Survey and search teams keep asking us for a bigger camera-piloted drone than they can buy ready to fly, so I'd like you to design one: a long-range FPV quadcopter on 15 inch propellers. We expect to build about 600 a year. It has to carry 5 kg of payload plus the team's own battery, which weighs about 3 kg. Long legs mean it must hover fully loaded within what the motors can hold continuously. For gusts and climbs, the four rotors together should reach at least 1.8 times the take-off weight. Keep the aircraft itself under 4 kg without battery.

The teams already own eight-cell packs (33.6 V full) with two XT90 leads each. They also have standard 19 mm FPV cameras with M2 side threads, and video transmitters with M3 holes on a 20 mm square, so those have to fit. The pilot wants to set the camera by hand anywhere from level to 30 degrees up.

It travels in a case that measures 650 x 480 x 120 mm inside. Propellers and video antenna may come off for that, but nothing else should be loose, and only the propellers may need a tool. It flies in dry weather on days up to 35 °C and lands on hard, level ground, where the frame and motors mustn't touch down.

## Design

**1. What 8 kg of battery and payload asks of the rotors**

I aim for a 3.0 kg aircraft but allow 3.5 kg, so take-off is 3.5 + 3 + 5 = 11.5 kg, or 113 N, and each rotor hovers on 28 N. I size each for 60 N at 8,500 rpm and 1.4 N m. The continuous rating is 0.8 N m, about 33 N of thrust.

The load cases are:
- 60 N up at each motor
- 80 N on the top plate at rest, and 80 x 240 / 113 = 170 N at full thrust, for which the plate has yet to be worked out
- a 60 N sideways knock at a motor
- 28 N on each foot at rest, and more on landing

**2. Rotors in a wide X, load on top**

The motors stand 630 mm apart across the body and 480 mm along it. Front and rear discs clear each other by 480 − 381 = 99 mm. A square X of 480 x 480 would leave only 99 mm between the left and right discs, for a load that stands up between them. At 630 mm there are 249 mm.

Battery and payload are strapped on the top plate over four neoprene pads. The plates have slots for the straps, which aren't in the model yet. Slung below, they would need legs taller than the load. On top, 28 mm feet are enough.

**3. Getting into the case**

With fixed arms and no propellers the frame is 693 x 542 mm, too wide for 480. Removable arms would fit, but they are loose parts with motor leads to unplug each time. So the arms fold.

Folding each arm to its nearer end gives 2 x (101 + 242 + 32) = 750 mm, too long. Instead all fold aft: the rear arms by 55° along the tail, then the front arms by 110° beside the body. That gives 421 x 587 mm.

**4. Arm and fold joint**

- **Tube.** A bought carbon tube, 16 x 16 x 1.5 mm, has 3,080 mm⁴ of bending inertia. A solid strip of 16 x 6 has more material and 288 mm⁴. At the tube's inner end the stress is 60 x 223 x 8 / 3,080 = 35 MPa. Its ends are bonded and screwed on a tongue and a motor mount.
- **Fork and tongue.** The root and both jaws are one milled piece of 7075. Lift goes through the broad jaw faces. A disc spring under the pivot pin's head draws the jaws through 0.1 mm of play. The screw in the pin sets the folding torque to 1.5 N m, about 6 N at the motor. That also holds a folded arm, whose own weight I estimate at 1.28 N m. Stainless shims keep aluminium from rubbing on aluminium.
- **Latch.** A sprung pin with a 7° cone drops into a notch in the tongue and follows it as both wear. The 60 N knock is 14.5 N m about the pivot, or 690 N at the latch, 21 mm behind it. Without friction, 690 x tan 7° = 85 N would push the pin out, against 5 to 10 N of spring. Friction has to hold it, so the angle is slim. A knob on the side draws it back and keeps it captive.

**5. Body plates**

Each root is clamped between the belly plate and the lower deck by three M3 bolts. Full thrust gives 60 x (242 + 80) = 19.3 N m there. Over 14.8 mm between plate centres that is 1.3 kN, as tension in the belly and compression in the deck. Two dowels per root carry the shear. The second stands in a slot pointing at the first, so hole spacing errors cannot bind.

The plates are 2 mm 7075. Carbon laminate would be lighter, but the deck also has to draw heat from the speed controller and hold pressed-in nuts. The top plate sits on 18 spacers, 30 mm long.

**6. Motor and propeller**

The propeller is driven directly by an open outer-rotor motor, 62 mm across. At 330 rpm/V it gives 60 / (2π x 330) = 0.029 N m per ampere, so 0.8 N m takes 28 A and 1.4 N m takes 48 A. A gearbox would add wear and mass to save torque that this diameter already gives: 1.4 N m at a 27 mm radius is only 52 N.

The wound stator is bought, and base, bell and shaft are made around it. Two 688 bearings carry the shaft. Thrust passes from a washer on the shaft's lower end through an O-ring and the lower bearing into a step in the base. There is no brake or encoder.

**7. Power, heat and wires**

Peak demand is about 4 x 48 = 190 A. One XT90 bears 120 A for a minute, so two work in parallel (240 A). They stand in a cradle that takes the mating push, which leaves the top plate free of leads. Four 10 AWG leads run on to the speed controller.

The controller loses about 30 W at the motors' rating. Two gap pads lead this into the deck.

Three 14 AWG wires per motor lie along the arm and over the pivot to a plug on the controller. A cap covers them at the joint, open at the sides so that they can bend. Coaxial leads run to the antenna socket and the cross antenna.

**8. Camera**

The camera hangs between two soft mounts in side cheeks, and screw friction holds its tilt. A spacer between the cheeks stops it at level. It tilts to 35° up, where the lens is still inside the cage.

**Making, at 600 a year**

- Plates and cheeks: 7075, laser-cut. Deck and belly plate are then reamed and slotted for the dowels, because a cut edge is too coarse for them.
- Roots (two of each hand) and tongues: 7075, milled. Motor mounts: 6061, milled.
- Pivot pins and shafts (42CrMo4), latches (stainless), knobs (7075) and spacers (6061): turned. Motor bases and bell caps: 6061, turned, then milled. Rotor rings: turned from steel tube.
- Propellers and joint caps: PA6-GF30, moulded. Feet and camera mounts: TPU, moulded. At 1,200 to 2,400 of each a year, moulds make sense. They ask for draft and even walls. The propeller is thick at its hub and roots all the same, so it is gated there and held under pressure until it sets.
- Antenna bracket: PA12, powder-printed. Its clip, sleeves and leaning shelf would need a complicated mould for 600 pieces.
- Shims and shaft washers: laser-cut. Pads: die-cut. Latch springs: coiled. Boards: FR4.
- Bought: tubes, stators, magnets, bearings, O-rings, disc springs, dowels, connectors, capacitors, camera, radios, antennas and screws.

**Assembly and service**

1. Press nuts and standoffs into the deck, then fit the stack screws and plain spacers.
2. Build each arm and its joint aside. Set the folding torque with the latch drawn back.
3. Place the roots with their dowels in the deck, add the belly plate and bolt through.
4. Build the motors, stick on the feet and screw the motors down.
5. Fit gap pads and speed controller, plug in the motors, and close caps and ties over the wires. Add the flight controller on its grommets.
6. Fit transmitter, receiver, buzzer, camera cage, antenna bracket and battery plugs.
7. Close the top plate and fit the antenna. Test without propellers, then fit them.

For service, 18 screws release the top plate.

**Check against the brief**

- Hover within the continuous rating: met by calculation with the load centred, 28 N against 33 N. The aircraft's centre of mass may lie 240 x (33 / 28 − 1) = 43 mm ahead or behind before one pair passes its rating. To be confirmed on a thrust stand.
- Lift of 1.8 times take-off weight: to be tested. The motors give 240 / 113 = 2.1 by calculation, but the propeller roots have yet to prove that they bear it.
- Under 4 kg without battery: met by estimate. My aim was 3.0 kg and the pieces add up to about 3.5 kg. To be weighed.
- Case: met, 421 x 587 x 103 mm in 480 x 650 x 120 mm.
- No loose parts, tools only for propellers: met. The M8 nuts need a spanner, and go back on the shafts with their washers for travel.
- Battery, camera and transmitter interfaces: met, with two XT90s, 19 mm between the camera mounts and M2 screws through them, and four M3 holes on a 20 mm square.
- Camera from level to 30°: met, 0 to 35°.
- Frame and motors off the ground: met at rest on level ground, with 11 mm under the joints less about 2 mm of bending in the loaded arms. Hard landings are to be tested.
- 35 °C days: to be tested. I estimate a 50 K rise at the speed controller, so 85 °C there. How warm the motors get in loaded hover must still be worked out.

Weak spots:
- **Propeller root.** At full thrust a blade carries 20 N, which bends its root by 20 x (143 − 12) = 2.6 N m. A rounded root of 14 x 4.4 mm has a section modulus of only 26 mm³ and would see 100 MPa. That is high for moulded nylon, and a blade that breaks off can hurt someone. So the root is 8.7 mm thick at the hub, which gives 103 mm³ and 25 MPa. The blade's own pull, 0.0176 kg x 0.073 m x (890 / s)² = 1,020 N on some 95 mm², adds 11 MPa. Halfway out, the thinner blade reaches about 40 MPa in all. The hub is solid, because 2.4 mm walls would hold each blade by little more than one rib. The corner at the hub and any void in the moulding add stress that I have not worked out, so the propeller needs a spin and thrust test before flight.
- **Arm stiffness.** I estimate that a motor rises 3 to 4 mm near full thrust. To be tested with the flight controller's tuning.
- **Latch.** It relies on friction, so it must be tested with oil on the cone. If the pin creeps out, it needs a slimmer cone or a lock on the knob.
- **Supply.** There is no fuse or switch. Unplugging both XT90s is the only isolation. This stays open until you tell me whether the teams can work that way. If not, a fuse and a switch must go into the battery leads.
- **Endurance.** Full-load hover draws about 60 A, so each ampere-hour gives one minute.

design.py (build123d, millimetres) builds the pieces and their assembly, and ends with product, the parts list, where each made piece names the folder of its shop programs. Its other words: bodies: what moves as one, the first standing still; joins: how the copies of a body hold; joints: a tree, each at 0 in the pose drawn; stops: copies that meet at the end of a range; springs: their two ends; cables: drawn only; order: each copy with the way it comes from, and how far; show: about six seconds of the product at work; carries: the load of its use; yearly: how many are made in a year; spec: the ratings, loads, sizes and flows of such a product; drives: what moves each axis; tools: tool points with their payload; balances: it walks, flies, swims or balances. Part 1 of 2:

FILE: design.py
"""15 inch long-range FPV quadcopter with folding arms. Nose toward -y."""

from functools import cache
from math import atan2, cos, degrees, radians, sin, tan

from build123d import *


# ---- Layout
MOTOR_X, MOTOR_Y = 315, 240
ARM_ANGLE = 35                      # from the x axis
REAR_FOLD = 90 - ARM_ANGLE          # aft, until the arm lies along the tail
FRONT_FOLD = 2 * REAR_FOLD          # aft, until the arm lies beside the body
ARM_L, ARM_W = 242, 16              # pivot to motor; square carbon tube
TUBE_WALL, BOND = 1.5, 0.1
ARM_T = ARM_W - 2 * (TUBE_WALL + BOND)      # of root, tongue and motor mount, whose plugs are bonded in the tube
FOOT_H = 18                         # 11 of ground clearance under the joints
BELLY_T, DECK_T, TOP_T, CHEEK_T = 2, 2, 2, 3
SPACER_D, SPACER_H = 6, 30
ARM_Z = FOOT_H
DECK_Z = ARM_Z + ARM_T
BAY_Z = DECK_Z + DECK_T
TOP_Z = BAY_Z + SPACER_H
ROOF_Z = TOP_Z + TOP_T
M2_CLEAR, M3_CLEAR, M4_CLEAR, PRESS_NUT_HOLE = 2.2, 3.2, 4.2, 4.2
PIN_FIT = 0.02                      # holes for pins are reamed so much under size to grip, or over size to slip
M3_CUT, CUT_PLAY = 3.4, 0.4         # holes and slots in laser-cut plates
# name, side in x, side in y, angle of a blade from +x; the first two spin anticlockwise
CORNERS = [("front left", -1, -1, 93), ("rear right", 1, 1, 15), ("front right", 1, -1, 82), ("rear left", -1, 1, 3)]

# ---- Plates: half outlines (x, y, corner radius) and slots (x, from y, to y, width)
CENTRE_W, BAY_W, NOSE_W, TAIL_W = 70, 43, 31, 33    # half widths
NOSE_Y, TAIL_Y = -212, 208
NOSE_HALF = [(9, NOSE_Y + 8, 12), (17, NOSE_Y, 4), (NOSE_W, NOSE_Y, 3), (NOSE_W, -176, 8), (BAY_W, -162, 6), (BAY_W, -95, 8)]
TAIL_HALF = [(BAY_W, 88, 8), (BAY_W, 156, 8), (TAIL_W, 172, 12), (TAIL_W, TAIL_Y, 5)]
TOP_HALF = [*NOSE_HALF, (CENTRE_W, -82, 7), (CENTRE_W, 64, 10), (63, 78, 8), *TAIL_HALF]
DECK_HALF = [(NOSE_W, NOSE_Y, 3), *NOSE_HALF[3:5], (BAY_W, -88, 8), (CENTRE_W, -74, 7), (CENTRE_W, 74, 7), *TAIL_HALF]
BELLY_HALF = [(24, -62, 20), (52, -80, 6), (CENTRE_W, -74, 7), (CENTRE_W, -44, 7), (54, -28, 12),
              (54, 28, 12), (CENTRE_W, 44, 7), (CENTRE_W, 74, 7), (52, 80, 6), (24, 62, 20)]       # in tension, in flight as on the ground
STRAP_SLOTS = [(36, 94, 158, 4.5)]
TOP_SLOTS = [(0, 18, 68, 8), (13, 16, 73, 8), (50, 14, 64, 9), (62.5, 15, 56, 5), (33, -26, 26, 9)]
SLOT_EYE = (15, 21, 12)             # x, y, diameter at the inner end of the long slots
VENT = (13, 87, 10, 7)              # x, y, length, width
BOW_Y, BOW_W, BOW_RISE, BOW_T = 101, 44, 4, 9
NOSE_HOLES = [(4.5, -154), (21, -155), (12, -168)]
SMALL_HOLES, SMALL_HOLE_D = [(4, -178), (50, 73), (50, -76), (31, 163)], 2.5
TAIL_HOLES, TAIL_HOLE_D = [(13, 201)], 5
DECK_WINDOWS = [(0, 0, 18, 56), (45, 0, 16, 48), (0, 72, 44, 38), (0, -72, 44, 38), (20, -129, 19, 32), (0, -161, 44, 22), (0, -187, 30, 20),
                (23, 135, 13, 40), (0, 135, 13, 36), (18, 185, 16, 18)]     # x, y, length, width
BELLY_WINDOW = 52                   # the plate stays closed between the arms, where it carries their twist
WINDOW_R = 6
PAD_AT, PAD_SIZE, PAD_T, PAD_R = (31, 49), (22, 38), 2, 3
PLAIN_SPACERS = [(60, 0), (21, -206.5), (33, -165), (36, -87), (36, 87), (24, 168), (24, 201)]
STACK_PITCH = 30.5                  # standard 30.5 mm board stack

# ---- Arm joint, from the pivot: x out along the arm, y toward the nearer end of the body, z from the tang's underside
JOINT_W, JAW_DROP, JAW_RISE = 26, 7, 5.5
HEEL_X, HEEL_R, FORK_X, FORK_R = -36, 2, -26, 3.2   # where the block and its fork begin, and the radii in their corners
FLARE_L, FLARE_ANGLE, LEAD_IN = 2, 15, 0.3
WASHER_T, FORK_PLAY = 0.4, 0.1                      # the disc spring draws the jaws through this play
FACING_T = BOND + WASHER_T                          # a shim on its bond line; both cure between stops, which set the tongue's thickness over them
JAW_GAP, JOINT_TOP, JOINT_MID = FACING_T + FORK_PLAY / 2, ARM_T + JAW_RISE, ARM_T / 2
PIVOT_D, PIVOT_PLAY, PIVOT_HEAD_D, PIVOT_HEAD_H = 6, 0.04, 12, 2
PIVOT_SOCKET_AF, PIVOT_SOCKET_H, PIVOT_TAP, PIVOT_DRILL = 3, 2.5, 9.5, 12
PIVOT_BORE, PIVOT_SCREW_BORE, PIVOT_SCREW_SINK = 13, 8, 2.2
DISC_D, DISC_BORE, DISC_T, DISC_H = 12.5, 6.2, 0.7, 0.8                 # DIN 2093 A12.5, pressed from 1 to 0.8: about 600 N
DISC_Z = PIVOT_HEAD_H - JAW_DROP
PIVOT_SCREW_Z = JOINT_TOP - PIVOT_SCREW_SINK
PIVOT_TAKE_UP = 0.5                                 # the pin ends short of the screw's head, so that the screw sets the disc spring's squeeze
PIVOT_L = PIVOT_SCREW_Z - PIVOT_TAKE_UP - DISC_Z
STOP_D, STOP_L, STOP_R, STOP_GROOVE, STOP_DEPTH = 4, 10, 10, 4.2, 3.5
STOP_ANGLES = [180 - FRONT_FOLD / 2, 180, 180 + FRONT_FOLD / 2]         # a front arm has a pin in the first hole, a rear arm in the other two
TAIL_R, TAIL_CORNER_X = 23, -12     # between them the tail is a ramp, which pushes the latch back as the arm opens
LATCH_D, LATCH_PLAY, LATCH_TAPER, LATCH_NOSE = 6, 0.03, 7, 7            # the nose is a cone too slim to be pushed out
LATCH_TIP, LATCH_END, LATCH_TRAVEL = -18.5, -40, 5.5
LATCH_TIP_R = (LATCH_D - LATCH_PLAY) / 2 - LATCH_NOSE * tan(radians(LATCH_TAPER))
SPRING_WIRE, SPRING_D, SPRING_COILS, SPRING_FREE, SPRING_L = 0.6, 5.5, 11, 22, 16
KNOB_X, KNOB_PIN_D, KNOB_D, KNOB_H, KNOB_GAP = -35, 3, 8, 3, 0.4
KNOB_SLOT, KNOB_SPARE = 3.2, 0.7    # the latch can follow its notch as they wear
ROOT_L, ROOT_END_W, ROOT_TAPER_X = 103, 14, -78
ROOT_BOLTS = [(-67, 8.5), (-75, -8.5), (-97, 0)]    # the first goes into a spacer
DOWEL_D, DOWEL_L, ROOT_DOWELS = 3, 16, [(-75, 8.5), (-90, 0)]           # they place the root and carry its shear into both plates
DOWEL_SLOT_L = 4                                    # in the plates the second dowel stands in a slot that points at the first
ROOT_POCKETS, POCKET_R, POCKET_DEPTH = [(-74.5, 0, 25, 10), (-53.5, 7.7, 17, 6.4), (-51.5, -7.7, 21, 6.4)], 2.7, 11     # x, y, length, width
CAP_L, CAP_FOOT_L, CAP_WALL, CAP_EDGE = 32, 12, 1.6, 0.6
CAP_DRAFT = 3                                       # the mould's halves shut on each other in its open ends and sides
CAP_SCREWS, CAP_BOSS_D, CAP_TAP, CAP_DRILL = [(-31, 9.2), (-31, -9.2)], 6.8, 6, 7.7
CHANNEL_H = 4
CAP_H = CHANNEL_H + CAP_WALL

# ---- Arm, from the pivot
TUBE_X, TUBE_L, TUBE_R = 19, 180, 1.5
TONGUE_PLUG, MOUNT_PLUG_L, PLUG_SCREW_IN, PLUG_WINDOW_W = 30, 25, 5, 7
TUBE_SCREWS = [(TUBE_X + TONGUE_PLUG - PLUG_SCREW_IN, 0), (TUBE_X + TUBE_L - MOUNT_PLUG_L + PLUG_SCREW_IN, 0)]
TONGUE_WINDOW, MOUNT_WINDOW = (TUBE_X + 13, 16), (TUBE_X + TUBE_L - 5, 22)      # x, length
TONGUE_EYES, TONGUE_EYE_D = [(3.5, 8.3), (3.5, -8.3)], 6                    # lighten it, under the shims
TONGUE_HALF = [(TAIL_CORNER_X, JOINT_W / 2, 8), (10, JOINT_W / 2, 5), (TUBE_X - 3, ARM_T / 2, 6), (TUBE_X + TONGUE_PLUG, ARM_T / 2, 1.5)]
MOUNT_HALF = [(TUBE_X + TUBE_L - MOUNT_PLUG_L, ARM_T / 2, 1.5), (ARM_L - 40, ARM_T / 2, 8), (ARM_L - 17, 27, 10), (ARM_L + 13, 27, 8), (ARM_L + 32, 10, 6)]
SEAT_T, SEAT_VENT_R, SEAT_VENT_W, SEAT_VENT_ARC = 2.5, 21, 5, 44
SEAT_POCKET_HALF = [(ARM_L - 16.4, 25.4, 8.4), (ARM_L + 12.4, 25.4, 6.4), (ARM_L + 30.4, 9.3, 5.5)]    # under the motor
SEAT_POCKET_TIP = (ARM_L - 36, 7.8, 5.5)
TIE_X, TIE_W, TIE_T = 32, 3.6, 1
FOOT_W, FOOT_R, FOOT_FLOOR, FOOT_BORE = 36, 7, 2.5, 7.4
FOOT_CONE, FOOT_WALL = (22, 14), 2.4
SEAT_UNDER_Z = DECK_Z - SEAT_T

# ---- Motor 5417, z from the underside of its base
MOTOR_D, MOTOR_PCD, SHAFT_CLEAR = 62, 30, 12        # four M4 on a 30 mm circle
BASE_D, BASE_H, BASE_BEVEL = 58, 6, (3, 2)
BASE_VENT_R, BASE_SPOKE_W, NOTCH_W = (12.5, 26), 8, 11.4
STATOR_D, STATOR_BORE, STATOR_Z, STATOR_H, TEETH = 54, 21, 11, 17, 12
YOKE_D, TOOTH_W, SHOE_T, SLOT_GAP, STATOR_SEAT_D = 27, 5.2, 1.5, 2.4, 23
KEY_D, KEY_L, KEY_PROUD, KEY_Z = 2, 4, 1, STATOR_Z + 2                                  # clocks the stator's leads to the notch
COIL_ROWS = [(14, 7, 20.5), (24.5, 12.7, 24)]       # radius, width, height
BEARING_BORE, BEARING_D, BEARING_W, BEARING_RACE_D = 8, 16, 5, 10.6                     # 688
BEARING_Z, BEARING_STEP_D, BALL_D = (4, 26), 14.4, 2.4
BEARING_PRESS, SHAFT_PLAY = 0.01, 0.01      # the outer rings are pressed in with retaining compound; the shaft slides in the inner ones
TUBE_H = BEARING_Z[1] + BEARING_W
GLUE_GAP, PRESS, RING_PRESS = 0.04, 0.04, 0.08
AIR_GAP, MAGNETS, MAGNET_W = 0.3, 14, 9
COMB_H, COMB_PLAY = 2, 0.1                          # teeth under the bell's spigot space the magnets
RING_BORE, RING_Z, RING_H = 57.6, 10.5, 21.5        # the wall carries the magnets' flux at 1.7 T, short of the iron's knee
BELL_Z = STATOR_Z + STATOR_H
BELL_BORE, BELL_ROOF, BELL_HUB_Z, BELL_RIM_Z, BELL_CROWN_Z, SEAT_Z = 55.2, 37, 39.5, 39.5, 45, 47
BELL_GROOVE_D, BELL_GROOVE_H = 59, 3.5              # under the roof: it lightens the rim and holds the balancing putty
SPOKES, SPOKE_W, BELL_VENT_R, BELL_VENT_CORNER = 6, 4.5, (12.5, 27.5), 2.5
SHAFT_SEAT_D, SHAFT_COLLAR_D, SHAFT_TOP, SHAFT_THREAD_L = 9, 12, 72, 13
ORING_ROOM, RETAINER_D, RETAINER_T = 0.8, 11, 1.5
SHAFT_Z = BEARING_Z[0] - ORING_ROOM

# ---- Propeller 15 x 7
PROP_R, HUB_D, HUB_H, HUB_BORE, BLADES, BLADE_Z = 190.5, 24, 13, 8.03, 3, 5.5    # the bore is reamed, and centres on the shaft's plain part
# radius, width, its middle toward the leading edge, rise from trailing to leading edge, thickness
BLADE_ROWS = [(9.5, 13, 0, 4, 9), (20, 19, 0.5, 7, 8), (35, 27, 1.5, 10.5, 6.3), (50, 32, 2, 12.5, 5), (66, 33.5, 2, 12.5, 4), (86, 32, 1.5, 10.5, 3.2),
              (110, 28.5, 1, 7.5, 2.8), (135, 23.5, 0.5, 5, 2.4), (160, 17.5, 0, 3, 2), (178, 12.5, 0, 2, 1.6), (186, 10.4, 0, 1.5, 1.5), (PROP_R, 7, 0, 1, 1.3)]
CAMBER = 0.035
DIMPLE_R, DIMPLE_D, DIMPLE_Z = 17, 4, 9

# ---- Camera cage
CAMERA_W, CAMERA_L, LENS_D, LENS_REACH = 19, 18, 14, 24     # standard 19 mm camera, M2 side threads
CAMERA_Y, CAMERA_Z, CAMERA_TILT, CAMERA_MOST = -186, BAY_Z + 10, 20, 35    # the lens stays inside the cage
CHEEK_X, CHEEK_FRONT, CHEEK_BACK, TAB_L, TAB_Y = 26, -211, -170, 12, -200
MOUNT_L = CHEEK_X - CAMERA_W / 2
MOUNT_PLUG, MOUNT_PLUG_R, MOUNT_SQUEEZE, MOUNT_FLOOR = 14, 4, 0.4, 2
CROSS_BAR = (5.5, (CAMERA_W + SPACER_D) / 2)        # behind and above the tilt axis: the camera meets it when level

# ---- Tail
PLUG_X, PLUG_Y, PLUG_SIZE, PLUG_H, PLUG_PINS = 15, 186, (22, 10.6), 21, 10.9       # XT90
PLUG_LIP, PLUG_LIP_H, PLUG_PROUD, PLUG_CUP, CRADLE_T = 1.5, 2.5, 0.7, 5.5, 7        # the cradle takes the push that mates a battery
SMA_Y, SMA_Z, SMA_LEAN, SMA_HOLE, SMA_THREAD, SHELF_T = 229, BAY_Z + 25, 25, 6.5, 6.35, 3       # 1/4-36 bulkhead
SHELF_REACH = 12.5                      # behind the bulkhead, where the shelf ends in a blunt face
BRACKET_W, BRACKET_WALL, SLEEVE_D, SLEEVE_PLAY = 48, 2.5, 9, 0.4
SLEEVE_RING, SLEEVE_ROOM = 1.5, 1.2     # O-rings under the top plate hold the bracket down
BRACKET_H = SPACER_H - SLEEVE_ROOM
EYE_X, EYE_D, EYE_RIM = 14, 6, 1.5
CROSS_Y, CROSS_Z, CROSS_D, CROSS_L, CLIP_GAP, CLIP_WALL = 249, BAY_Z + 6, 8, 136, 7.2, 1.6
ANTENNA_L, ANTENNA_CAP_D, ANTENNA_CAP_H = 195, 42, 20

# ---- Electronics
BOARD_T, BOARD_HOLE, BOARD_R = 1.6, 4, 4
ESC_SIZE, ESC_Y, FC_SIZE = (68, 102), -3, (56, 44)
PRESS_NUT_H, STANDOFF_L, STACK_NUT_H, GROMMET_H, GROMMET_FOOT, GROMMET_D = 1.5, 5, 4, 8, 4.5, 6.5
ESC_Z = DECK_Z + STANDOFF_L
ESC_TOP = ESC_Z + BOARD_T
GROMMET_Z = ESC_TOP + STACK_NUT_H
FC_Z = GROMMET_Z + GROMMET_FOOT
FET_X, FET_Y, GAP_PAD = 24.3, (8, 18, 28), (12, 64)     # a pad under each row of transistors leads their heat into the deck
PHASE_X, PHASE_Y, PHASE_PIN, PHASE_HOLE = 31, (11, 18, 25), 2.2, 2.4
SOCKET_W, SOCKET_H, SOCKET_BACK, SOCKET_L, SOCKET_WALL, SOCKET_DEPTH, GRIP_L = 21, 8, 2.5, 14, 0.9, 7, 8       # MR60
LEAD_X, LEAD_Y, LEAD_HOLE = (13.4, 7.6, -7.6, -13.4), 38, 3.6   # plus, plus, minus, minus
CAPACITOR_X, CAPACITOR_Y, CAPACITOR_D, CAPACITOR_L, CAPACITOR_PITCH = 10, -44, 18, 20, 7.5
CAPACITOR_LEAD, CAPACITOR_HOLE, PIN_L = 0.8, 1, BOARD_T + 1
LINK_X, LINK_Y, CAMERA_PLUG_X, RADIO_PLUG_X, BUZZER_PLUG_Y = -4, -27.5, 7, 5, -5
USB_Y = 6                                           # the plug's lead passes behind the side spacer
VTX_Y, VTX_SIZE, VTX_PITCH = 135, (36, 48), 20      # standard 20 mm pattern
RECEIVER_Y, RECEIVER_SIZE = 186, (13, 22, 6)
BUZZER_Y = -130
WIRE_D, LEAD_D = 3.5, 5.5                           # 14 AWG and 10 AWG silicone wire

UP = (Align.CENTER, Align.CENTER, Align.MIN)
DOWN = (Align.CENTER, Align.CENTER, Align.MAX)


# ---- Sketch helpers
def rounded(corners):
    """A polygon of (x, y, corner radius)."""
    with BuildSketch() as sketch:
        with BuildLine():
            Polyline([c[:2] for c in corners], close=True)
        make_face()
        for x, y, r in corners:
            if r:
                fillet(sketch.vertices().sort_by_distance((x, y, 0))[0], r)
    return sketch.sketch


def both_sides(half):
    return [*half, *[(-x, *rest) for x, *rest in reversed(half) if x]]


def both_flanks(half):
    return [*[(x, -y, r) for x, y, r in half], *reversed(half)]


def four_ways(x, y):
    return sorted({(a * x + 0, b * y + 0) for a in (1, -1) for b in (1, -1)})


def square(pitch, y=0):
    return [(u, y + v) for u, v in four_ways(pitch / 2, pitch / 2)]


def turned(half_section):
    """A solid of revolution about z from (radius, z)."""
    with BuildPart() as part:
        with BuildSketch(Plane.XZ):
            with BuildLine():
                Polyline(half_section, close=True)
            make_face()
        revolve(axis=Axis.Z)
    return part.part


def drill_point(d):
    return d / 2 / tan(radians(59))


def lead_in(d):
    """At the mouth of a hole that runs from z = 0 along +z."""
    return turned([(0, 0), (d / 2 + LEAD_IN, 0), (0, d / 2 + LEAD_IN)])


def arm_frame(corner, z=0):
    """Origin on the pivot, x along the arm."""
    _, sx, sy, _ = corner
    heading = degrees(atan2(sy * sin(radians(ARM_ANGLE)), sx * cos(radians(ARM_ANGLE))))
    return Location((sx * MOTOR_X, sy * MOTOR_Y, z), (0, 0, heading)) * Location((-ARM_L, 0, 0))


def hand(corner):
    return corner[1] * corner[2]


def on_arm(corner, x, y, z=0):
    """A point of the joint's layout, in the product."""
    return tuple(round(v, 4) for v in (arm_frame(corner) * Location((x, hand(corner) * y, z))).position)


ROOT_SPACERS = [on_arm(c, *ROOT_BOLTS[0])[:2] for c in CORNERS]
ROOT_NUTS = [on_arm(c, *b)[:2] for c in CORNERS for b in ROOT_BOLTS[1:]]
DOWEL_HOLES, DOWEL_SLOTS = ([on_arm(c, *d)[:2] for c in CORNERS] for d in ROOT_DOWELS)
FREE_SPACERS = both_sides(PLAIN_SPACERS)
SLEEVES = both_sides(PLAIN_SPACERS[-2:])
MOTOR_HOLES = [(MOTOR_PCD / 2 * cos(radians(a)), MOTOR_PCD / 2 * sin(radians(a))) for a in range(45, 360, 90)]
STOP_HOLES = [(STOP_R * cos(radians(a)), STOP_R * sin(radians(a))) for a in STOP_ANGLES]


def slots(rows):
    """Lengthwise slots, mirrored to both sides and both ends."""
    with BuildSketch() as sketch:
        for x, y0, y1, w in rows:
            with Locations(four_ways(x, (y0 + y1) / 2)):
                SlotOverall(y1 - y0, w, rotation=90)
    return sketch.sketch


def shared_openings():
    """Strap slots, bowed lead slots and the cheeks' tab slots of both decks."""
    with BuildSketch() as sketch:
        add(slots(STRAP_SLOTS))
        for end in (1, -1):
            bow = Edge.make_three_point_arc((-BOW_W / 2, end * BOW_Y), (0, end * (BOW_Y + BOW_RISE)), (BOW_W / 2, end * BOW_Y))
            SlotArc(bow, BOW_T)
        with Locations(both_sides([(CHEEK_X + CHEEK_T / 2, TAB_Y)])):
            Rectangle(CHEEK_T + CUT_PLAY, TAB_L + CUT_PLAY)
    return sketch.sketch


def dowel_slots():
    with BuildSketch() as sketch:
        for (x, y), (u, v) in zip(DOWEL_SLOTS, DOWEL_HOLES):
            with Locations((x, y)):
                SlotOverall(DOWEL_SLOT_L, DOWEL_D + PIN_FIT, rotation=degrees(atan2(v - y, u - x)))
    return sketch.sketch


def make_top_plate():
    with BuildPart() as part:
        with BuildSketch():
            add(rounded(both_sides(TOP_HALF)))
            add(shared_openings(), mode=Mode.SUBTRACT)
            add(slots(TOP_SLOTS), mode=Mode.SUBTRACT)
            with Locations(four_ways(*SLOT_EYE[:2])):
                Circle(SLOT_EYE[2] / 2, mode=Mode.SUBTRACT)
            with Locations(four_ways(*VENT[:2])):
                SlotOverall(*VENT[2:], mode=Mode.SUBTRACT)
            with Locations(both_sides([(PLUG_X, PLUG_Y)])):
                RectangleRounded(PLUG_SIZE[0] + CUT_PLAY, PLUG_SIZE[1] + CUT_PLAY, 1.6, mode=Mode.SUBTRACT)
        extrude(amount=TOP_T)
        for places, d in ((FREE_SPACERS + ROOT_SPACERS + both_sides(NOSE_HOLES), M3_CUT), (both_sides(SMALL_HOLES), SMALL_HOLE_D), (both_sides(TAIL_HOLES), TAIL_HOLE_D)):
            with Locations(places):
                Hole(d / 2)
    return part.part


def make_lower_deck():
    with BuildPart() as part:
        with BuildSketch():
            add(rounded(both_sides(DECK_HALF)))
            add(shared_openings(), mode=Mode.SUBTRACT)
            add(dowel_slots(), mode=Mode.SUBTRACT)
            for x, y, length, width in DECK_WINDOWS:
                with Locations(both_sides([(x, y)])):
                    RectangleRounded(length, width, WINDOW_R, mode=Mode.SUBTRACT)
        extrude(amount=DECK_T)
        for places, d in ((FREE_SPACERS + ROOT_SPACERS + square(VTX_PITCH, VTX_Y), M3_CUT), (ROOT_NUTS + square(STACK_PITCH), PRESS_NUT_HOLE),
                          (DOWEL_HOLES, DOWEL_D + PIN_FIT)):
            with Locations(places):
                Hole(d / 2)
    return part.part


def make_belly_plate():
    with BuildPart() as part:
        with BuildSketch():
            add(rounded(both_sides(BELLY_HALF)))
            RectangleRounded(BELLY_WINDOW, BELLY_WINDOW, WINDOW_R, mode=Mode.SUBTRACT)
            add(dowel_slots(), mode=Mode.SUBTRACT)
        extrude(amount=BELLY_T)
        with Locations(ROOT_SPACERS + ROOT_NUTS):
            Hole(M3_CUT / 2)
        with Locations(DOWEL_HOLES):
            Hole((DOWEL_D + PIN_FIT) / 2)
    return part.part


def make_camera_cheek():
    """Flat: x along the body from the camera's axis, y up from the lower deck."""
    front, back, tab = CHEEK_FRONT - CAMERA_Y, CHEEK_BACK - CAMERA_Y, TAB_Y - CAMERA_Y
    with BuildPart() as part:
        with BuildSketch():
            add(rounded([(front, 0, 1), (back, 0, 1), (back - 4, SPACER_H / 2, 20), (back, SPACER_H, 1), (front, SPACER_H, 1)]))
            with Locations((tab, -DECK_T)):
                Rectangle(TAB_L, DECK_T + SPACER_H + TOP_T, align=(Align.CENTER, Align.MIN))
            with Locations([(tab + s * (TAB_L / 2 + 1.5), y) for s in (1, -1) for y in (0, SPACER_H)]):
                Circle(1.5, mode=Mode.SUBTRACT)     # relief at the tabs
            with Locations((0, CAMERA_Z - BAY_Z)):
                RectangleRounded(MOUNT_PLUG, MOUNT_PLUG, MOUNT_PLUG_R, mode=Mode.SUBTRACT)
        extrude(amount=CHEEK_T)
        with Locations((CROSS_BAR[0], CAMERA_Z - BAY_Z + CROSS_BAR[1])):
            Hole(M3_CUT / 2)
    return part.part


def make_camera_mount():
    """z from the camera's side out to the cheek."""
    end = MOUNT_L + CHEEK_T
    with BuildPart() as part:
        add(turned([(0, 0), (5.5, 0), (8, MOUNT_L - 2), (9.45, MOUNT_L - 2), (9.5, MOUNT_L), (0, MOUNT_L)]))
        with BuildSketch(Plane.XY.offset(MOUNT_L)):
            RectangleRounded(MOUNT_PLUG + MOUNT_SQUEEZE, MOUNT_PLUG + MOUNT_SQUEEZE, MOUNT_PLUG_R + MOUNT_SQUEEZE / 2)
        with BuildSketch(Plane.XY.offset(end)):     # drafted, which also leads it into the cheek
            RectangleRounded(MOUNT_PLUG + MOUNT_SQUEEZE / 2, MOUNT_PLUG + MOUNT_SQUEEZE / 2, MOUNT_PLUG_R + MOUNT_SQUEEZE / 4)
        loft()
        add(turned([(0, 0), (M2_CLEAR / 2, 0), (M2_CLEAR / 2, MOUNT_FLOOR), (3.3, MOUNT_FLOOR), (5.2, end), (0, end)]), mode=Mode.SUBTRACT)
    return part.part


SPACER_THREAD, SPACER_DRILL, SPACER_EDGE = 9.5, 12, 0.3


def make_spacer(length=SPACER_H):
    with BuildPart() as part:
        Cylinder(SPACER_D / 2, length, align=UP)
        chamfer(part.edges().filter_by(GeomType.CIRCLE), SPACER_EDGE)
        socket = turned([(0, 0), (1.5, 0), (1.5, SPACER_THREAD), (1.25, SPACER_THREAD), (1.25, SPACER_DRILL), (0, SPACER_DRILL + drill_point(2.5))])
        with Locations(Location(), Location((0, 0, length), (180, 0, 0))):
            add(socket, mode=Mode.SUBTRACT)
    return part.part


def make_cross_spacer():
    return make_spacer(2 * CHEEK_X)


def make_grip_pad():
    with BuildPart() as part:
        with BuildSketch():
            RectangleRounded(*PAD_SIZE, PAD_R)
        extrude(amount=PAD_T)
    return part.part


SMA_FRAME = Location((0, SMA_Y, SMA_Z), (-SMA_LEAN, 0, 0))
BRACKET_X, BRACKET_Y = PLAIN_SPACERS[-1]
CRADLE_Z = SPACER_H - PLUG_LIP_H - SLEEVE_PLAY / 2


def make_antenna_bracket():
    """In the product's x and y, z from the lower deck."""
    slope, shelf_z, clip_z, high = tan(radians(SMA_LEAN)), SMA_Z - BAY_Z, CROSS_Z - BAY_Z, BRACKET_H
    knee, lip, end = SMA_Y - (high - shelf_z) / slope, SMA_Y + 11, SMA_Y + SHELF_REACH
    under = SHELF_T / cos(radians(SMA_LEAN))
    with BuildPart() as part:
        with BuildSketch(Plane.YZ):
            add(rounded([(BRACKET_Y, 0, 0), (CROSS_Y - 2, 0, 0), (CROSS_Y - 2, clip_z + 4, 0), (lip, shelf_z - 11 * slope, 3), (knee, high, 6), (BRACKET_Y, high, 0)]))
        extrude(amount=BRACKET_W / 2, both=True)
        with BuildSketch(Plane.YZ):
            add(rounded([(BRACKET_Y, 0, 0), (CROSS_Y, 0, 0), (CROSS_Y, high, 0), (end, high, 0), (end, shelf_z - under - SHELF_REACH * slope, 0),
                         (knee - 0.7, high - SHELF_T, 0), (BRACKET_Y, high - SHELF_T, 0)]))
        extrude(amount=BRACKET_W / 2 - BRACKET_WALL, both=True, mode=Mode.SUBTRACT)
        with BuildSketch(Plane.YZ):     # side windows
            add(rounded([(BRACKET_Y + 9, 4, 3), (SMA_Y + 9, 4, 3), (SMA_Y + 7, 12, 3), (SMA_Y - 10, 23, 3), (BRACKET_Y + 9, 23, 3)]))
        extrude(amount=BRACKET_W / 2, both=True, mode=Mode.SUBTRACT)
        with Locations((0, BRACKET_Y, 0)):      # the top plate's tail holes stay open
            Box(BRACKET_W - 2 * BRACKET_WALL, 2 * (TAIL_Y - BRACKET_Y - 2), high, align=UP, mode=Mode.SUBTRACT)
        with BuildSketch(Plane.XY.offset(CRADLE_Z)):        # cradle for the battery plugs, open at the sides for their leads
            with Locations((0, PLUG_Y)):
                Rectangle(BRACKET_W + 2, PLUG_SIZE[1] + 9)
            with Locations(both_sides([(BRACKET_X, PLUG_Y - 1.5)])):
                Rectangle(5, 28)
            with Locations(both_sides([(PLUG_X + PLUG_SIZE[0] / 2, PLUG_Y)])):
                Rectangle(2 * PLUG_SIZE[0] + SLEEVE_PLAY, PLUG_SIZE[1] + SLEEVE_PLAY, mode=Mode.SUBTRACT)
        extrude(amount=-CRADLE_T)
        with Locations(SLEEVES):
            Cylinder(SLEEVE_D / 2, high, align=UP)
            Hole((SPACER_D + SLEEVE_PLAY) / 2)
        with BuildSketch(Plane.YZ):     # clip for the cross antenna
            with Locations((CROSS_Y, clip_z)):
                Circle(CROSS_D / 2 + CLIP_WALL)
        extrude(amount=BRACKET_W / 2, both=True)
        with BuildSketch(Plane.YZ):
            with Locations((CROSS_Y, clip_z)):
                Circle(CROSS_D / 2)
                Polygon((0, -CLIP_GAP / 2), (2.5, -CLIP_GAP / 2), (7, -CLIP_GAP / 2 - 1.5), (7, CLIP_GAP / 2 + 1.5), (2.5, CLIP_GAP / 2), (0, CLIP_GAP / 2), align=None)
        extrude(amount=BRACKET_W / 2, both=True, mode=Mode.SUBTRACT)
        with Locations(Location((0, CROSS_Y, clip_z), (90, 0, 0))):
            Cylinder(2.5, CROSS_D, align=UP, mode=Mode.SUBTRACT)
        with Locations(Location((0, 0, -BAY_Z)) * SMA_FRAME):
            Cylinder(SMA_HOLE / 2, 3 * SHELF_T, mode=Mode.SUBTRACT)
            with Locations(both_sides([(EYE_X, 0)])):       # eyes for further antennas
                Cylinder(EYE_D / 2 + EYE_RIM, EYE_RIM)
                Cylinder(EYE_D / 2, 3 * SHELF_T, mode=Mode.SUBTRACT)
    return part.part


# ---- Arms
def stop_groove():
    with BuildSketch() as sketch:
        SlotArc(Edge.make_circle(STOP_R, Plane.XY, STOP_ANGLES[0], STOP_ANGLES[-1]), STOP_GROOVE)
    return sketch.sketch


def latch_notch():
    """Its flanks lie on the latch's cone; it is carried on past the tail."""
    slope, mouth = tan(radians(LATCH_TAPER)), -TAIL_R - 6
    half = [(mouth, LATCH_TIP_R + (LATCH_TIP - mouth) * slope, 1.6), (LATCH_TIP + 2.4, LATCH_TIP_R - 2.4 * slope, 1.6)]
    return rounded(both_flanks(half))


def tongue_outline():
    return rounded(both_flanks([(-TAIL_R, 3.6, 2), *TONGUE_HALF]))


def plug_window(x, length):
    with BuildSketch() as sketch:
        with Locations((x, 0)):
            SlotOverall(length, PLUG_WINDOW_W)
    return sketch.sketch


def make_arm_tongue():
    with BuildPart() as part:
        extrude(tongue_outline(), amount=ARM_T, dir=(0, 0, 1))
        for opening in (latch_notch(), plug_window(*TONGUE_WINDOW)):
            extrude(opening, amount=ARM_T, dir=(0, 0, 1), mode=Mode.SUBTRACT)
        extrude(stop_groove(), amount=STOP_DEPTH, dir=(0, 0, 1), mode=Mode.SUBTRACT)
        for places, d in (([(0, 0)], PIVOT_D), (TONGUE_EYES, TONGUE_EYE_D), (TUBE_SCREWS[:1], 3)):
            with Locations(places):
                Hole(d / 2)
        add(lead_in(PIVOT_D), mode=Mode.SUBTRACT)
    return part.part


def make_pivot_washer():
    """A hard shim that faces the tongue, so that aluminium does not rub on aluminium."""
    with BuildPart() as part:
        with BuildSketch():
            add(rounded(both_flanks([(-TAIL_R + 0.5, 3.6, 2), (TAIL_CORNER_X, JOINT_W / 2 - 0.2, 8), (9, JOINT_W / 2 - 0.2, 5), (JOINT_W / 2 + 1, 7, 4)])))
            add(offset(latch_notch(), CUT_PLAY, mode=Mode.PRIVATE), mode=Mode.SUBTRACT)
            add(offset(stop_groove(), CUT_PLAY / 2, mode=Mode.PRIVATE), mode=Mode.SUBTRACT)
            Circle((PIVOT_D + CUT_PLAY) / 2, mode=Mode.SUBTRACT)
        extrude(amount=WASHER_T)
    return part.part


def seat_pocket():
    return rounded(both_flanks([SEAT_POCKET_TIP, *SEAT_POCKET_HALF]))


def seat_vents():
    with BuildSketch() as sketch:
        for middle in (0, 90, 180, 270):
            SlotArc(Edge.make_circle(SEAT_VENT_R, Plane((ARM_L, 0, 0)).rotated((0, 0, middle - SEAT_VENT_ARC / 2)), 0, SEAT_VENT_ARC), SEAT_VENT_W)
    return sketch.sketch


def mount_outline():
    return rounded(both_flanks(MOUNT_HALF))


def make_motor_mount():
    with BuildPart() as part:
        extrude(mount_outline(), amount=ARM_T, dir=(0, 0, 1))
        extrude(seat_pocket(), amount=ARM_T - SEAT_T, dir=(0, 0, 1), mode=Mode.SUBTRACT)
        extrude(plug_window(*MOUNT_WINDOW), amount=ARM_T - SEAT_T, dir=(0, 0, 1), mode=Mode.SUBTRACT)
        extrude(seat_vents(), amount=ARM_T, dir=(0, 0, 1), mode=Mode.SUBTRACT)
        for places, d in ((TUBE_SCREWS[1:], 3), ([(ARM_L, 0)], SHAFT_CLEAR), ([(ARM_L + x, y) for x, y in MOTOR_HOLES], M4_CLEAR)):
            with Locations(places):
                Hole(d / 2)
    return part.part


def root_outline():
    with BuildSketch() as sketch:
        add(rounded(both_flanks([(-ROOT_L, ROOT_END_W / 2, 4), (ROOT_TAPER_X, JOINT_W / 2, 20), (0, JOINT_W / 2, 0)])))
        Circle(JOINT_W / 2)
    return sketch.sketch


def root_flank():
    """The tang and the block, seen from the side."""
    low, high, nose = -JAW_DROP, JOINT_TOP, JOINT_W
    return rounded([(-ROOT_L, 0, 0), (HEEL_X, 0, HEEL_R), (HEEL_X, low, 0), (nose, low, 0), (nose, high, 0), (HEEL_X, high, 0), (HEEL_X, ARM_T, HEEL_R), (-ROOT_L, ARM_T, 0)])


def fork_wall():
    """Seen from the side, from the lower jaw's tip round to the upper one's; the tips are flared to lead the tongue in."""
    low, high, tip = -JAW_GAP, ARM_T + JAW_GAP, JOINT_W / 2
    flare = 2 * FLARE_L * tan(radians(FLARE_ANGLE))
    return [(tip + FLARE_L, low - flare, 0), (tip - FLARE_L, low, 0), (FORK_X, low, FORK_R), (FORK_X, high, FORK_R), (tip - FLARE_L, high, 0), (tip + FLARE_L, high + flare, 0)]


def knob_slot():
    with BuildSketch() as sketch:
        back = KNOB_X - LATCH_TRAVEL + (KNOB_SLOT - KNOB_PIN_D) / 2
        with Locations(((back + KNOB_X + KNOB_SPARE) / 2, JOINT_MID)):
            SlotCenterToCenter(KNOB_X + KNOB_SPARE - back, KNOB_SLOT)
    return sketch.sketch


def root_pockets():
    with BuildSketch() as sketch:
        for x, y, length, width in ROOT_POCKETS:
            with Locations((x, y)):
                RectangleRounded(length, width, POCKET_R)
    return sketch.sketch


LATCH_BORE_L = FORK_X - LATCH_END + SPRING_L - drill_point(LATCH_D - SPRING_D)      # the spring seats in the drill's cone


def blind_hole(d, depth, tapped=0, core=None):
    """From z = 0 along +z; tapped so deep, and drilled on at the core's size."""
    r = (core or d) / 2
    return turned([(0, 0), (d / 2, 0), *[(d / 2, tapped), (r, tapped)] * bool(tapped), (r, depth), (0, depth + drill_point(2 * r))])


def make_arm_root(side=1):
    """The tang that the plates clamp and the fork, in one piece. Side 1 is under an anticlockwise rotor, -1 is its mirror image."""
    with BuildPart() as part:
        extrude(Plane.XY.offset(-JAW_DROP) * root_outline(), amount=JAW_DROP + JOINT_TOP, dir=(0, 0, 1))
        extrude(Plane.XZ * root_flank(), amount=JOINT_W, both=True, mode=Mode.INTERSECT)
        extrude(Plane.XZ * rounded(fork_wall()), amount=JOINT_W, both=True, mode=Mode.SUBTRACT)
        extrude(root_pockets(), amount=POCKET_DEPTH, dir=(0, 0, 1), mode=Mode.SUBTRACT)
        extrude(Plane.XZ * knob_slot(), amount=JOINT_W, dir=(0, 1, 0), mode=Mode.SUBTRACT)
        for places, d in ((ROOT_BOLTS, M3_CLEAR), (ROOT_DOWELS, DOWEL_D - PIN_FIT), ([(0, 0)], PIVOT_D)):
            with Locations(places):
                Hole(d / 2)
        with Locations((0, 0, -JAW_DROP)):
            Cylinder(PIVOT_BORE / 2, PIVOT_HEAD_H + DISC_H, align=UP, mode=Mode.SUBTRACT)
            with Locations(STOP_HOLES):
                Cylinder((STOP_D - PIN_FIT) / 2, JAW_DROP, align=UP, mode=Mode.SUBTRACT)
        with Locations((0, 0, JOINT_TOP)):
            Cylinder(PIVOT_SCREW_BORE / 2, PIVOT_SCREW_SINK, align=DOWN, mode=Mode.SUBTRACT)
        with Locations([Location((x, y, JOINT_TOP), (180, 0, 0)) for x, y in CAP_SCREWS]):
            add(blind_hole(3, CAP_DRILL, CAP_TAP, 2.5), mode=Mode.SUBTRACT)
        with Locations(Location((FORK_X, 0, JOINT_MID), (0, -90, 0))):
            add(blind_hole(LATCH_D, LATCH_BORE_L), mode=Mode.SUBTRACT)
            add(lead_in(LATCH_D), mode=Mode.SUBTRACT)
        if side < 0:
            mirror(about=Plane.XZ, mode=Mode.REPLACE)
    return part.part


def make_arm_root_ccw():
    return make_arm_root(1)


def make_arm_root_cw():
    return make_arm_root(-1)


def make_joint_cap():
    """Covers the wires on the block. Ahead of its feet the sides are open, so that the wires bend freely over the pivot."""
    inner = JOINT_W - 2 * CAP_WALL
    with BuildPart() as part:
        with BuildSketch():
            with Locations((HEEL_X + CAP_L / 2, 0)):
                RectangleRounded(CAP_L, JOINT_W, 2)
        extrude(amount=CAP_H, taper=CAP_DRAFT)
        chamfer(part.edges().group_by(Axis.Z)[-1], CAP_EDGE)
        with BuildSketch(Plane.YZ.offset(HEEL_X)):
            add(rounded(both_sides([(inner / 2, 0, 0), (inner / 2 - CHANNEL_H * tan(radians(CAP_DRAFT)), CHANNEL_H, CAP_WALL / 2)])))
        extrude(amount=CAP_L, mode=Mode.SUBTRACT)
        with BuildSketch(Plane.XZ):
            Polygon((HEEL_X + CAP_FOOT_L, 0), (0, 0), (0, CHANNEL_H), (HEEL_X + CAP_FOOT_L + CHANNEL_H, CHANNEL_H), align=None)
        extrude(amount=JOINT_W, both=True, mode=Mode.SUBTRACT)
        with Locations(CAP_SCREWS):
            Cone(CAP_BOSS_D / 2, CAP_BOSS_D / 2 + 0.1, CHANNEL_H, align=UP)
            Cone(M3_CLEAR / 2 + 0.1, M3_CLEAR / 2, CAP_H, align=UP, mode=Mode.SUBTRACT)
    return part.part


def pivot_profile():
    r, head = (PIVOT_D - PIVOT_PLAY) / 2, PIVOT_HEAD_D / 2
    return [(r - 0.3, PIVOT_L), (r, PIVOT_L - 0.5), (r, 0), (head, 0), (head, -PIVOT_HEAD_H + 0.3), (head - 0.3, -PIVOT_HEAD_H)]


def make_pivot_pin():
    """Runs in both jaws and the tongue, and is tapped at its end; z from under its head."""
    with BuildPart() as part:
        add(turned([(0, PIVOT_L), *pivot_profile(), (0, -PIVOT_HEAD_H)]))
        with Locations(Location((0, 0, PIVOT_L), (180, 0, 0))):
            add(blind_hole(4, PIVOT_DRILL, PIVOT_TAP, 3.3), mode=Mode.SUBTRACT)
        with BuildSketch(Plane.XY.offset(-PIVOT_HEAD_H)):
            RegularPolygon(PIVOT_SOCKET_AF / 2, 6, major_radius=False)
        extrude(amount=PIVOT_SOCKET_H, mode=Mode.SUBTRACT)
        with Locations((0, 0, -PIVOT_HEAD_H + PIVOT_SOCKET_H)):
            Cone(PIVOT_SOCKET_AF / 2, 0, drill_point(PIVOT_SOCKET_AF), align=UP, mode=Mode.SUBTRACT)
    return part.part


LATCH_L, LATCH_EDGE = LATCH_TIP - LATCH_END, 0.4


def latch_profile():
    r = (LATCH_D - LATCH_PLAY) / 2
    return [(LATCH_TIP_R - LATCH_EDGE, LATCH_L), (LATCH_TIP_R + LATCH_EDGE * tan(radians(LATCH_TAPER)), LATCH_L - LATCH_EDGE), (r, LATCH_L - LATCH_NOSE), (r, 0.2), (r - 0.2, 0)]


def make_latch():
    """z from the end that the spring pushes."""
    with BuildPart() as part:
        add(turned([(0, LATCH_L), *latch_profile(), (0, 0)]))
        with Locations(Location((0, 0, KNOB_X - LATCH_END), (90, 0, 0))):
            Hole(KNOB_PIN_D / 2)
    return part.part


KNOB_L = JOINT_W / 2 + KNOB_GAP + 2


def knob_profile():
    pin, neck, head = (KNOB_PIN_D + PIN_FIT) / 2, KNOB_PIN_D / 2, KNOB_D / 2
    return [(neck - 0.3, KNOB_L), (pin, KNOB_L - 0.5), (pin, 0), (head, 0), (head, 0.5 - KNOB_H), (head - 0.5, -KNOB_H)]


def make_latch_knob():
    """Pressed into the latch through the slot, so that both are captive; z from under its head."""
    with BuildPart() as part:
        add(turned([(0, KNOB_L), *knob_profile(), (0, -KNOB_H)]))
    return part.part


def make_latch_spring():
    with BuildPart() as part:
        Cylinder(SPRING_D / 2, SPRING_L, align=UP)
        Hole(SPRING_D / 2 - SPRING_WIRE)
    return part.part


def make_foot():
    """A hollow cone on a flange that clears the motor screws' heads; z from the underside of the motor's seat."""
    top, tip = (d / 2 for d in FOOT_CONE)
    with BuildPart() as part:
        with BuildSketch():
            RectangleRounded(FOOT_W, FOOT_W, FOOT_R)
        extrude(amount=-FOOT_FLOOR, taper=2)
        add(turned([(0, -FOOT_FLOOR), (top, -FOOT_FLOOR), (tip, -SEAT_UNDER_Z), (0, -SEAT_UNDER_Z)]))
        fillet(part.edges().group_by(Axis.Z)[0], 3)
        add(turned([(0, 0), (top - FOOT_WALL + 0.4, 0), (tip - FOOT_WALL + 0.4, FOOT_WALL - SEAT_UNDER_Z), (0, FOOT_WALL - SEAT_UNDER_Z)]), mode=Mode.SUBTRACT)
        with Locations(MOTOR_HOLES):
            Cone(FOOT_BORE / 2 + 0.1, FOOT_BORE / 2, FOOT_FLOOR, align=DOWN, mode=Mode.SUBTRACT)
    return part.part


# ---- Motor. Each finished bell is balanced to G6.3 with putty inside its rim, which is not drawn
def base_outside():
    tube, seat, rim = (STATOR_BORE - GLUE_GAP) / 2, STATOR_SEAT_D / 2, BASE_D / 2
    return [(tube - 0.5, TUBE_H), (tube, TUBE_H - 0.5), (tube, STATOR_Z), (seat, STATOR_Z), (seat, BASE_H), (rim - 0.5, BASE_H), (rim, BASE_H - 0.5),
            (rim, BASE_BEVEL[1]), (rim - BASE_BEVEL[0], 0)]


def base_inside():
    seat, step, lower = (BEARING_D - BEARING_PRESS) / 2, BEARING_STEP_D / 2, BEARING_Z[0] + BEARING_W
    return [(seat + 0.4, 0), (seat, 0.7), (seat, lower), (step, lower), (step, BEARING_Z[1]), (seat, BEARING_Z[1]), (seat, TUBE_H - 0.5), (seat + 0.3, TUBE_H)]


def vents(radii, spokes, spoke_w, first=0):
    with BuildSketch() as sketch:
        Circle(radii[1])
        Circle(radii[0], mode=Mode.SUBTRACT)
        with PolarLocations(0, spokes, first):
            Rectangle(MOTOR_D, spoke_w, align=(Align.MIN, Align.CENTER), mode=Mode.SUBTRACT)
        fillet([v for v in sketch.vertices()], BELL_VENT_CORNER + 0.1)
    return sketch.sketch


def base_vents():
    return vents(BASE_VENT_R, 4, BASE_SPOKE_W, 45)


def base_notch():
    """The way out for the three wires."""
    with BuildSketch() as sketch:
        with Locations((-BASE_D / 2, 0)):
            RectangleRounded(16, NOTCH_W, 3)
    return sketch.sketch


def make_motor_base():
    with BuildPart() as part:
        add(turned(base_outside() + base_inside()))
        extrude(base_vents(), amount=BASE_H, dir=(0, 0, 1), mode=Mode.SUBTRACT)
        extrude(base_notch(), amount=BASE_H, mode=Mode.SUBTRACT)
        with Locations(MOTOR_HOLES):
            Cylinder(4 / 2, BASE_H, align=UP, mode=Mode.SUBTRACT)
        with Locations(Location((0, 0, KEY_Z), (0, 90, 0))):
            Cylinder((KEY_D - PIN_FIT) / 2, STATOR_BORE, align=UP, mode=Mode.SUBTRACT)
    return part.part


def bell_outside():
    spigot, rim, shoulder, low = (RING_BORE + RING_PRESS) / 2, MOTOR_D / 2, RING_Z + RING_H, BELL_Z - COMB_H
    return [(spigot - 0.3, low), (spigot, low + 0.6), (spigot, shoulder), (rim, shoulder), (rim, BELL_RIM_Z - 1.2), (rim - 1.2, BELL_RIM_Z),
            (BELL_VENT_R[1] + 1, BELL_RIM_Z), (HUB_D / 2, BELL_CROWN_Z), (HUB_D / 2, SEAT_Z - 0.4), (HUB_D / 2 - 0.4, SEAT_Z)]


def bell_inside():
    bore = SHAFT_SEAT_D / 2
    return [(bore, SEAT_Z), (bore, BELL_HUB_Z + 0.5), (bore + 0.5, BELL_HUB_Z), (SHAFT_COLLAR_D / 2 + 3, BELL_HUB_Z), (BELL_BORE / 2, BELL_ROOF), (BELL_BORE / 2, BELL_Z - COMB_H)]


def bell_vents():
    return vents(BELL_VENT_R, SPOKES, SPOKE_W)


def make_bell_cap():
    with BuildPart() as part:
        add(turned(bell_outside() + bell_inside()))
        with Locations((0, 0, BELL_ROOF)):
            Cylinder(BELL_GROOVE_D / 2, BELL_GROOVE_H, align=DOWN, mode=Mode.SUBTRACT)
        extrude(bell_vents(), amount=SEAT_Z, dir=(0, 0, 1), mode=Mode.SUBTRACT)
        with Locations((0, 0, BELL_Z)):
            with PolarLocations(BELL_BORE / 2, MAGNETS):
                Box(6, MAGNET_W + COMB_PLAY, COMB_H, align=DOWN, mode=Mode.SUBTRACT)
    return part.part


RING_EDGE = 0.3


def make_rotor_ring():
    with BuildPart() as part:
        Cylinder(MOTOR_D / 2, RING_H, align=UP)
        Hole(RING_BORE / 2)
        chamfer(part.edges().filter_by(GeomType.CIRCLE), RING_EDGE)
    return part.part


SHAFT_TAP, SHAFT_DRILL = 8, 24
SHAFT_RELIEF = (1.1, 7.7)           # width and diameter, under the shoulder of the ground journal

def shaft_profile():
    journal, seat, collar, stub, neck = (BEARING_BORE - SHAFT_PLAY) / 2, (SHAFT_SEAT_D + PRESS) / 2, SHAFT_COLLAR_D / 2, 8 / 2, BEARING_RACE_D / 2 - 0.3
    return [(journal - 0.4, SHAFT_Z), (journal, SHAFT_Z + 0.4), (journal, TUBE_H), (neck, TUBE_H), (neck, BELL_HUB_Z - 2.5), (collar, BELL_HUB_Z - 1.5),
            (collar, BELL_HUB_Z), (seat, BELL_HUB_Z), (seat, SEAT_Z - 1.5), (stub, SEAT_Z - 0.5), (stub, SHAFT_TOP - 0.9), (stub - 0.9, SHAFT_TOP)]


def make_motor_shaft():
    with BuildPart() as part:
        add(turned([(0, SHAFT_Z), *shaft_profile(), (0, SHAFT_TOP)]))
        width, r = SHAFT_RELIEF[0], SHAFT_RELIEF[1] / 2
        add(turned([(r, TUBE_H - width), (r + 1, TUBE_H - width), (r + 1, TUBE_H), (r, TUBE_H)]), mode=Mode.SUBTRACT)
        with Locations((0, 0, SHAFT_Z)):
            add(blind_hole(4, SHAFT_DRILL, SHAFT_TAP, 3.3), mode=Mode.SUBTRACT)
    return part.part


def make_shaft_washer():
    with BuildPart() as part:
        Cylinder(RETAINER_D / 2, RETAINER_T, align=UP)
        Hole(M4_CLEAR / 2)
    return part.part


def make_stator_core():
    with BuildPart() as part:
        with BuildSketch():
            Circle(STATOR_D / 2)
            Circle(STATOR_D / 2 - SHOE_T, mode=Mode.SUBTRACT)
            with PolarLocations(STATOR_D / 2, TEETH, 180 / TEETH):
                Rectangle(4 * SHOE_T, SLOT_GAP, mode=Mode.SUBTRACT)
            with PolarLocations(0, TEETH):
                Rectangle(STATOR_D / 2 - SHOE_T / 2, TOOTH_W, align=(Align.MIN, Align.CENTER))
            Circle(YOKE_D / 2)
            Circle(STATOR_BORE / 2, mode=Mode.SUBTRACT)
        extrude(amount=STATOR_H)
        Cone(STATOR_BORE / 2 + 0.4, STATOR_BORE / 2 - 0.1, 0.5, align=UP, mode=Mode.SUBTRACT)
        Box(STATOR_BORE / 2 + KEY_PROUD + 0.2, KEY_D + 0.1, STATOR_H, align=(Align.MIN, Align.CENTER, Align.MIN), mode=Mode.SUBTRACT)
    return part.part


def make_stator_winding():
    """Twelve tooth coils and the bridges between them."""
    with BuildPart() as coil:
        for r, width, height in COIL_ROWS:
            with BuildSketch(Plane.YZ.offset(r)):
                with Locations((0, STATOR_H / 2)):
                    RectangleRounded(width, height, width / 3)
        loft()
        Box(STATOR_D, TOOTH_W, STATOR_H, align=UP, mode=Mode.SUBTRACT)
    with BuildPart() as part:
        with PolarLocations(0, TEETH):
            add(coil.part)
        add(turned([(12.5, -1.7), (15.5, -1.7), (15.5, -0.3), (12.5, -0.3)]))
    return part.part


def make_magnet():
    inner, outer = STATOR_D / 2 + AIR_GAP, (RING_BORE - GLUE_GAP) / 2
    with BuildPart() as part:
        with BuildSketch():
            Circle(outer)
            Circle(inner, mode=Mode.SUBTRACT)
            Rectangle(MOTOR_D, MAGNET_W, align=(Align.MIN, Align.CENTER), mode=Mode.INTERSECT)
        extrude(amount=STATOR_H)
    return part.part


def make_bearing_ring(outer):
    """The row of balls is drawn as a bead in the outer ring, without cage and shields"""
    outside, bore = (BEARING_D, BEARING_RACE_D + 0.4) if outer else (BEARING_RACE_D, BEARING_BORE)
    with BuildPart() as part:
        Cylinder(outside / 2, BEARING_W, align=UP)
        Hole(bore / 2)
        chamfer(part.edges().filter_by(GeomType.CIRCLE).filter_by(lambda e: 2 * e.radius in (BEARING_D, BEARING_BORE)), 0.2)
        with Locations((0, 0, BEARING_W / 2)):
            Torus((BEARING_D + BEARING_BORE) / 4, BALL_D / 2 + (0 if outer else 0.02), mode=Mode.ADD if outer else Mode.SUBTRACT)
    return part.part


def make_o_ring(bore, cord):
    with BuildPart() as part:
        Torus((bore + cord) / 2, cord / 2)
    return part.part


# ---- Propellers. Each is balanced after reaming, by sanding the heavy blade's underside
def camber_point(row, u, side):
    """On the blade's middle line; u runs from -1 at the trailing edge to 1 at the leading edge."""
    r, width, middle, rise, _ = row
    return Vector(r, side * (middle + u * width / 2), BLADE_Z + u * rise / 2 + CAMBER * width * (0.6 - u * u))


def blade_section(row, side):
    points = []
    for a in range(100, 460, 20):
        u, v = cos(radians(a)), sin(radians(a))
        depth = row[4] / 2 * abs(v) ** 0.75 * (1 + 0.3 * u) / 1.05
        points.append(camber_point(row, u, side) + Vector(0, 0, depth if v > 0 else -depth))
    return Wire([Edge.make_spline(points, periodic=True, parameters=list(range(len(points) + 1)))])


@cache
def make_propeller(side=1):
    """side 1 turns anticlockwise seen from above."""
    hub, lean = HUB_D / 2, HUB_H * tan(radians(1))
    blade = Solid.make_loft([blade_section(row, side) for row in BLADE_ROWS])
    with BuildPart() as part:
        Cone(hub, hub - lean, HUB_H, align=UP)
        fillet(part.edges().group_by(Axis.Z)[-1], 1)
        with PolarLocations(0, BLADES):
            add(blade)
        Cylinder(HUB_BORE / 2, HUB_H, align=UP, mode=Mode.SUBTRACT)
        with Locations((0, 0, DIMPLE_Z)):
            with PolarLocations(DIMPLE_R, BLADES):
                Cone(DIMPLE_D / 2, DIMPLE_D / 2 + 1, 4, align=UP, mode=Mode.SUBTRACT)
    return part.part


def make_propeller_ccw():
    return make_propeller(1)


def make_propeller_cw():
    return make_propeller(-1)


# ---- Boards
def make_board(size, hole, y=0):
    with BuildPart() as part:
        with BuildSketch():
            with Locations((0, y)):
                RectangleRounded(*size, BOARD_R)
        extrude(amount=BOARD_T)
        with Locations(square(STACK_PITCH)):
            Hole(hole / 2)
    return part.part


def make_speed_controller():
    with BuildPart() as part:
        add(make_board(ESC_SIZE, M3_CLEAR, ESC_Y))
        with Locations([(x, LEAD_Y) for x in LEAD_X]):
            Hole(LEAD_HOLE / 2)
        with Locations([place for y in PHASE_Y for place in four_ways(PHASE_X, y)]):
            Hole(PHASE_HOLE / 2)
        with Locations(both_sides([(CAPACITOR_X + s * CAPACITOR_PITCH / 2, CAPACITOR_Y) for s in (1, -1)])):
            Hole(CAPACITOR_HOLE / 2)
    return part.part


def make_flight_controller():
    return make_board(FC_SIZE, BOARD_HOLE)


# ---- Bought parts
def make_screw(d, length, button=False):
    """ISO 4762, or ISO 7380 with a button head."""
    head, high, key = ({3: (5.7, 1.65, 2), 4: (7.6, 2.2, 2.5)} if button else {2: (3.8, 2, 1.5), 3: (5.5, 3, 2.5), 4: (7, 4, 3)})[d]
    crown = [(head / 2, 0.15 * high), (0.45 * head, 0.4 * high), (0.2 * head + 0.2, high)] if button else [(head / 2, 0.9 * high), (0.45 * head, high)]
    with BuildPart() as part:
        add(turned([(0, -length), (0.38 * d, -length), (d / 2, 0.12 * d - length), (d / 2, 0), (head / 2, 0), *crown, (0, high)]))
        with BuildSketch(Plane.XY.offset(high)):
            RegularPolygon(key / 2, 6, major_radius=False)
        extrude(amount=-0.55 * high, mode=Mode.SUBTRACT)
    return part.part


def make_nut(d, flats, high, collar=0):
    with BuildPart() as part:
        with BuildSketch():
            RegularPolygon(flats / 2, 6, major_radius=False)
        extrude(amount=high)
        if collar:
            with Locations((0, 0, high)):
                Cone(0.47 * flats, 0.4 * flats, collar, align=UP)
        Hole(d / 2)
    return part.part


PROP_WASHER_T = 1.6


def make_propeller_washer():
    with BuildPart() as part:
        Cylinder(16 / 2, PROP_WASHER_T, align=UP)
        Hole(8.4 / 2)
    return part.part


def make_press_nut():
    with BuildPart() as part:
        Cylinder(6.3 / 2, PRESS_NUT_H, align=UP)
        Cylinder(PRESS_NUT_HOLE / 2, 0.9, align=DOWN)
        Hole(3 / 2)
    return part.part


def make_standoff():
    with BuildPart() as part:
        Cylinder(PRESS_NUT_HOLE / 2, STANDOFF_L, align=UP)
        Hole(3 / 2)
    return part.part


def make_dowel(d, length):
    """ISO 2338."""
    with BuildPart() as part:
        Cylinder(d / 2, length, align=UP)
        chamfer(part.edges().filter_by(GeomType.CIRCLE), d / 10)
    return part.part


def make_disc_spring():
    with BuildPart() as part:
        add(turned([(DISC_BORE / 2, 0), (DISC_D / 2, DISC_H - DISC_T), (DISC_D / 2, DISC_H), (DISC_BORE / 2, DISC_T)]))
    return part.part


def make_arm_tube():
    """Sold cut to length and drilled; in the arm's frame."""
    with BuildPart() as part:
        with BuildSketch(Plane.YZ.offset(TUBE_X)):
            with Locations((0, JOINT_MID)):
                RectangleRounded(ARM_W, ARM_W, TUBE_R)
                Rectangle(ARM_W - 2 * TUBE_WALL, ARM_W - 2 * TUBE_WALL, mode=Mode.SUBTRACT)
        extrude(amount=TUBE_L)
        with Locations(TUBE_SCREWS):
            Cylinder(M3_CLEAR / 2, ARM_W / 2, align=DOWN, mode=Mode.SUBTRACT)
    return part.part


def make_gap_pad():
    with BuildPart() as part:
        Box(*GAP_PAD, ESC_Z - BAY_Z, align=UP)
    return part.part


def make_grommet():
    r, neck, top = GROMMET_D / 2, BOARD_HOLE / 2, GROMMET_FOOT + BOARD_T
    with BuildPart() as part:
        add(turned([(1.5, 0), (r, 0), (r, GROMMET_FOOT), (neck, GROMMET_FOOT), (neck, top), (r, top), (r - 0.5, GROMMET_H), (1.5, GROMMET_H)]))
    return part.part


def make_cable_tie():
    """Round the tube and its wires; z from the tube's underside."""
    w, wires, top = ARM_W / 2, 1.5 * WIRE_D, ARM_W + WIRE_D
    inside = rounded(both_sides([(w, 0, 0), (w, ARM_W, 0), (wires, top, 0)]))
    with BuildPart() as part:
        with BuildSketch(Plane.YZ):
            add(inside)
            offset(amount=TIE_T)
            with Locations((w - 1.5, top + 0.5)):
                RectangleRounded(4.6, 4.6, 1)
                Rectangle(1.6, 2, mode=Mode.SUBTRACT)
            add(inside, mode=Mode.SUBTRACT)
        extrude(amount=TIE_W / 2, both=True)
    return part.part
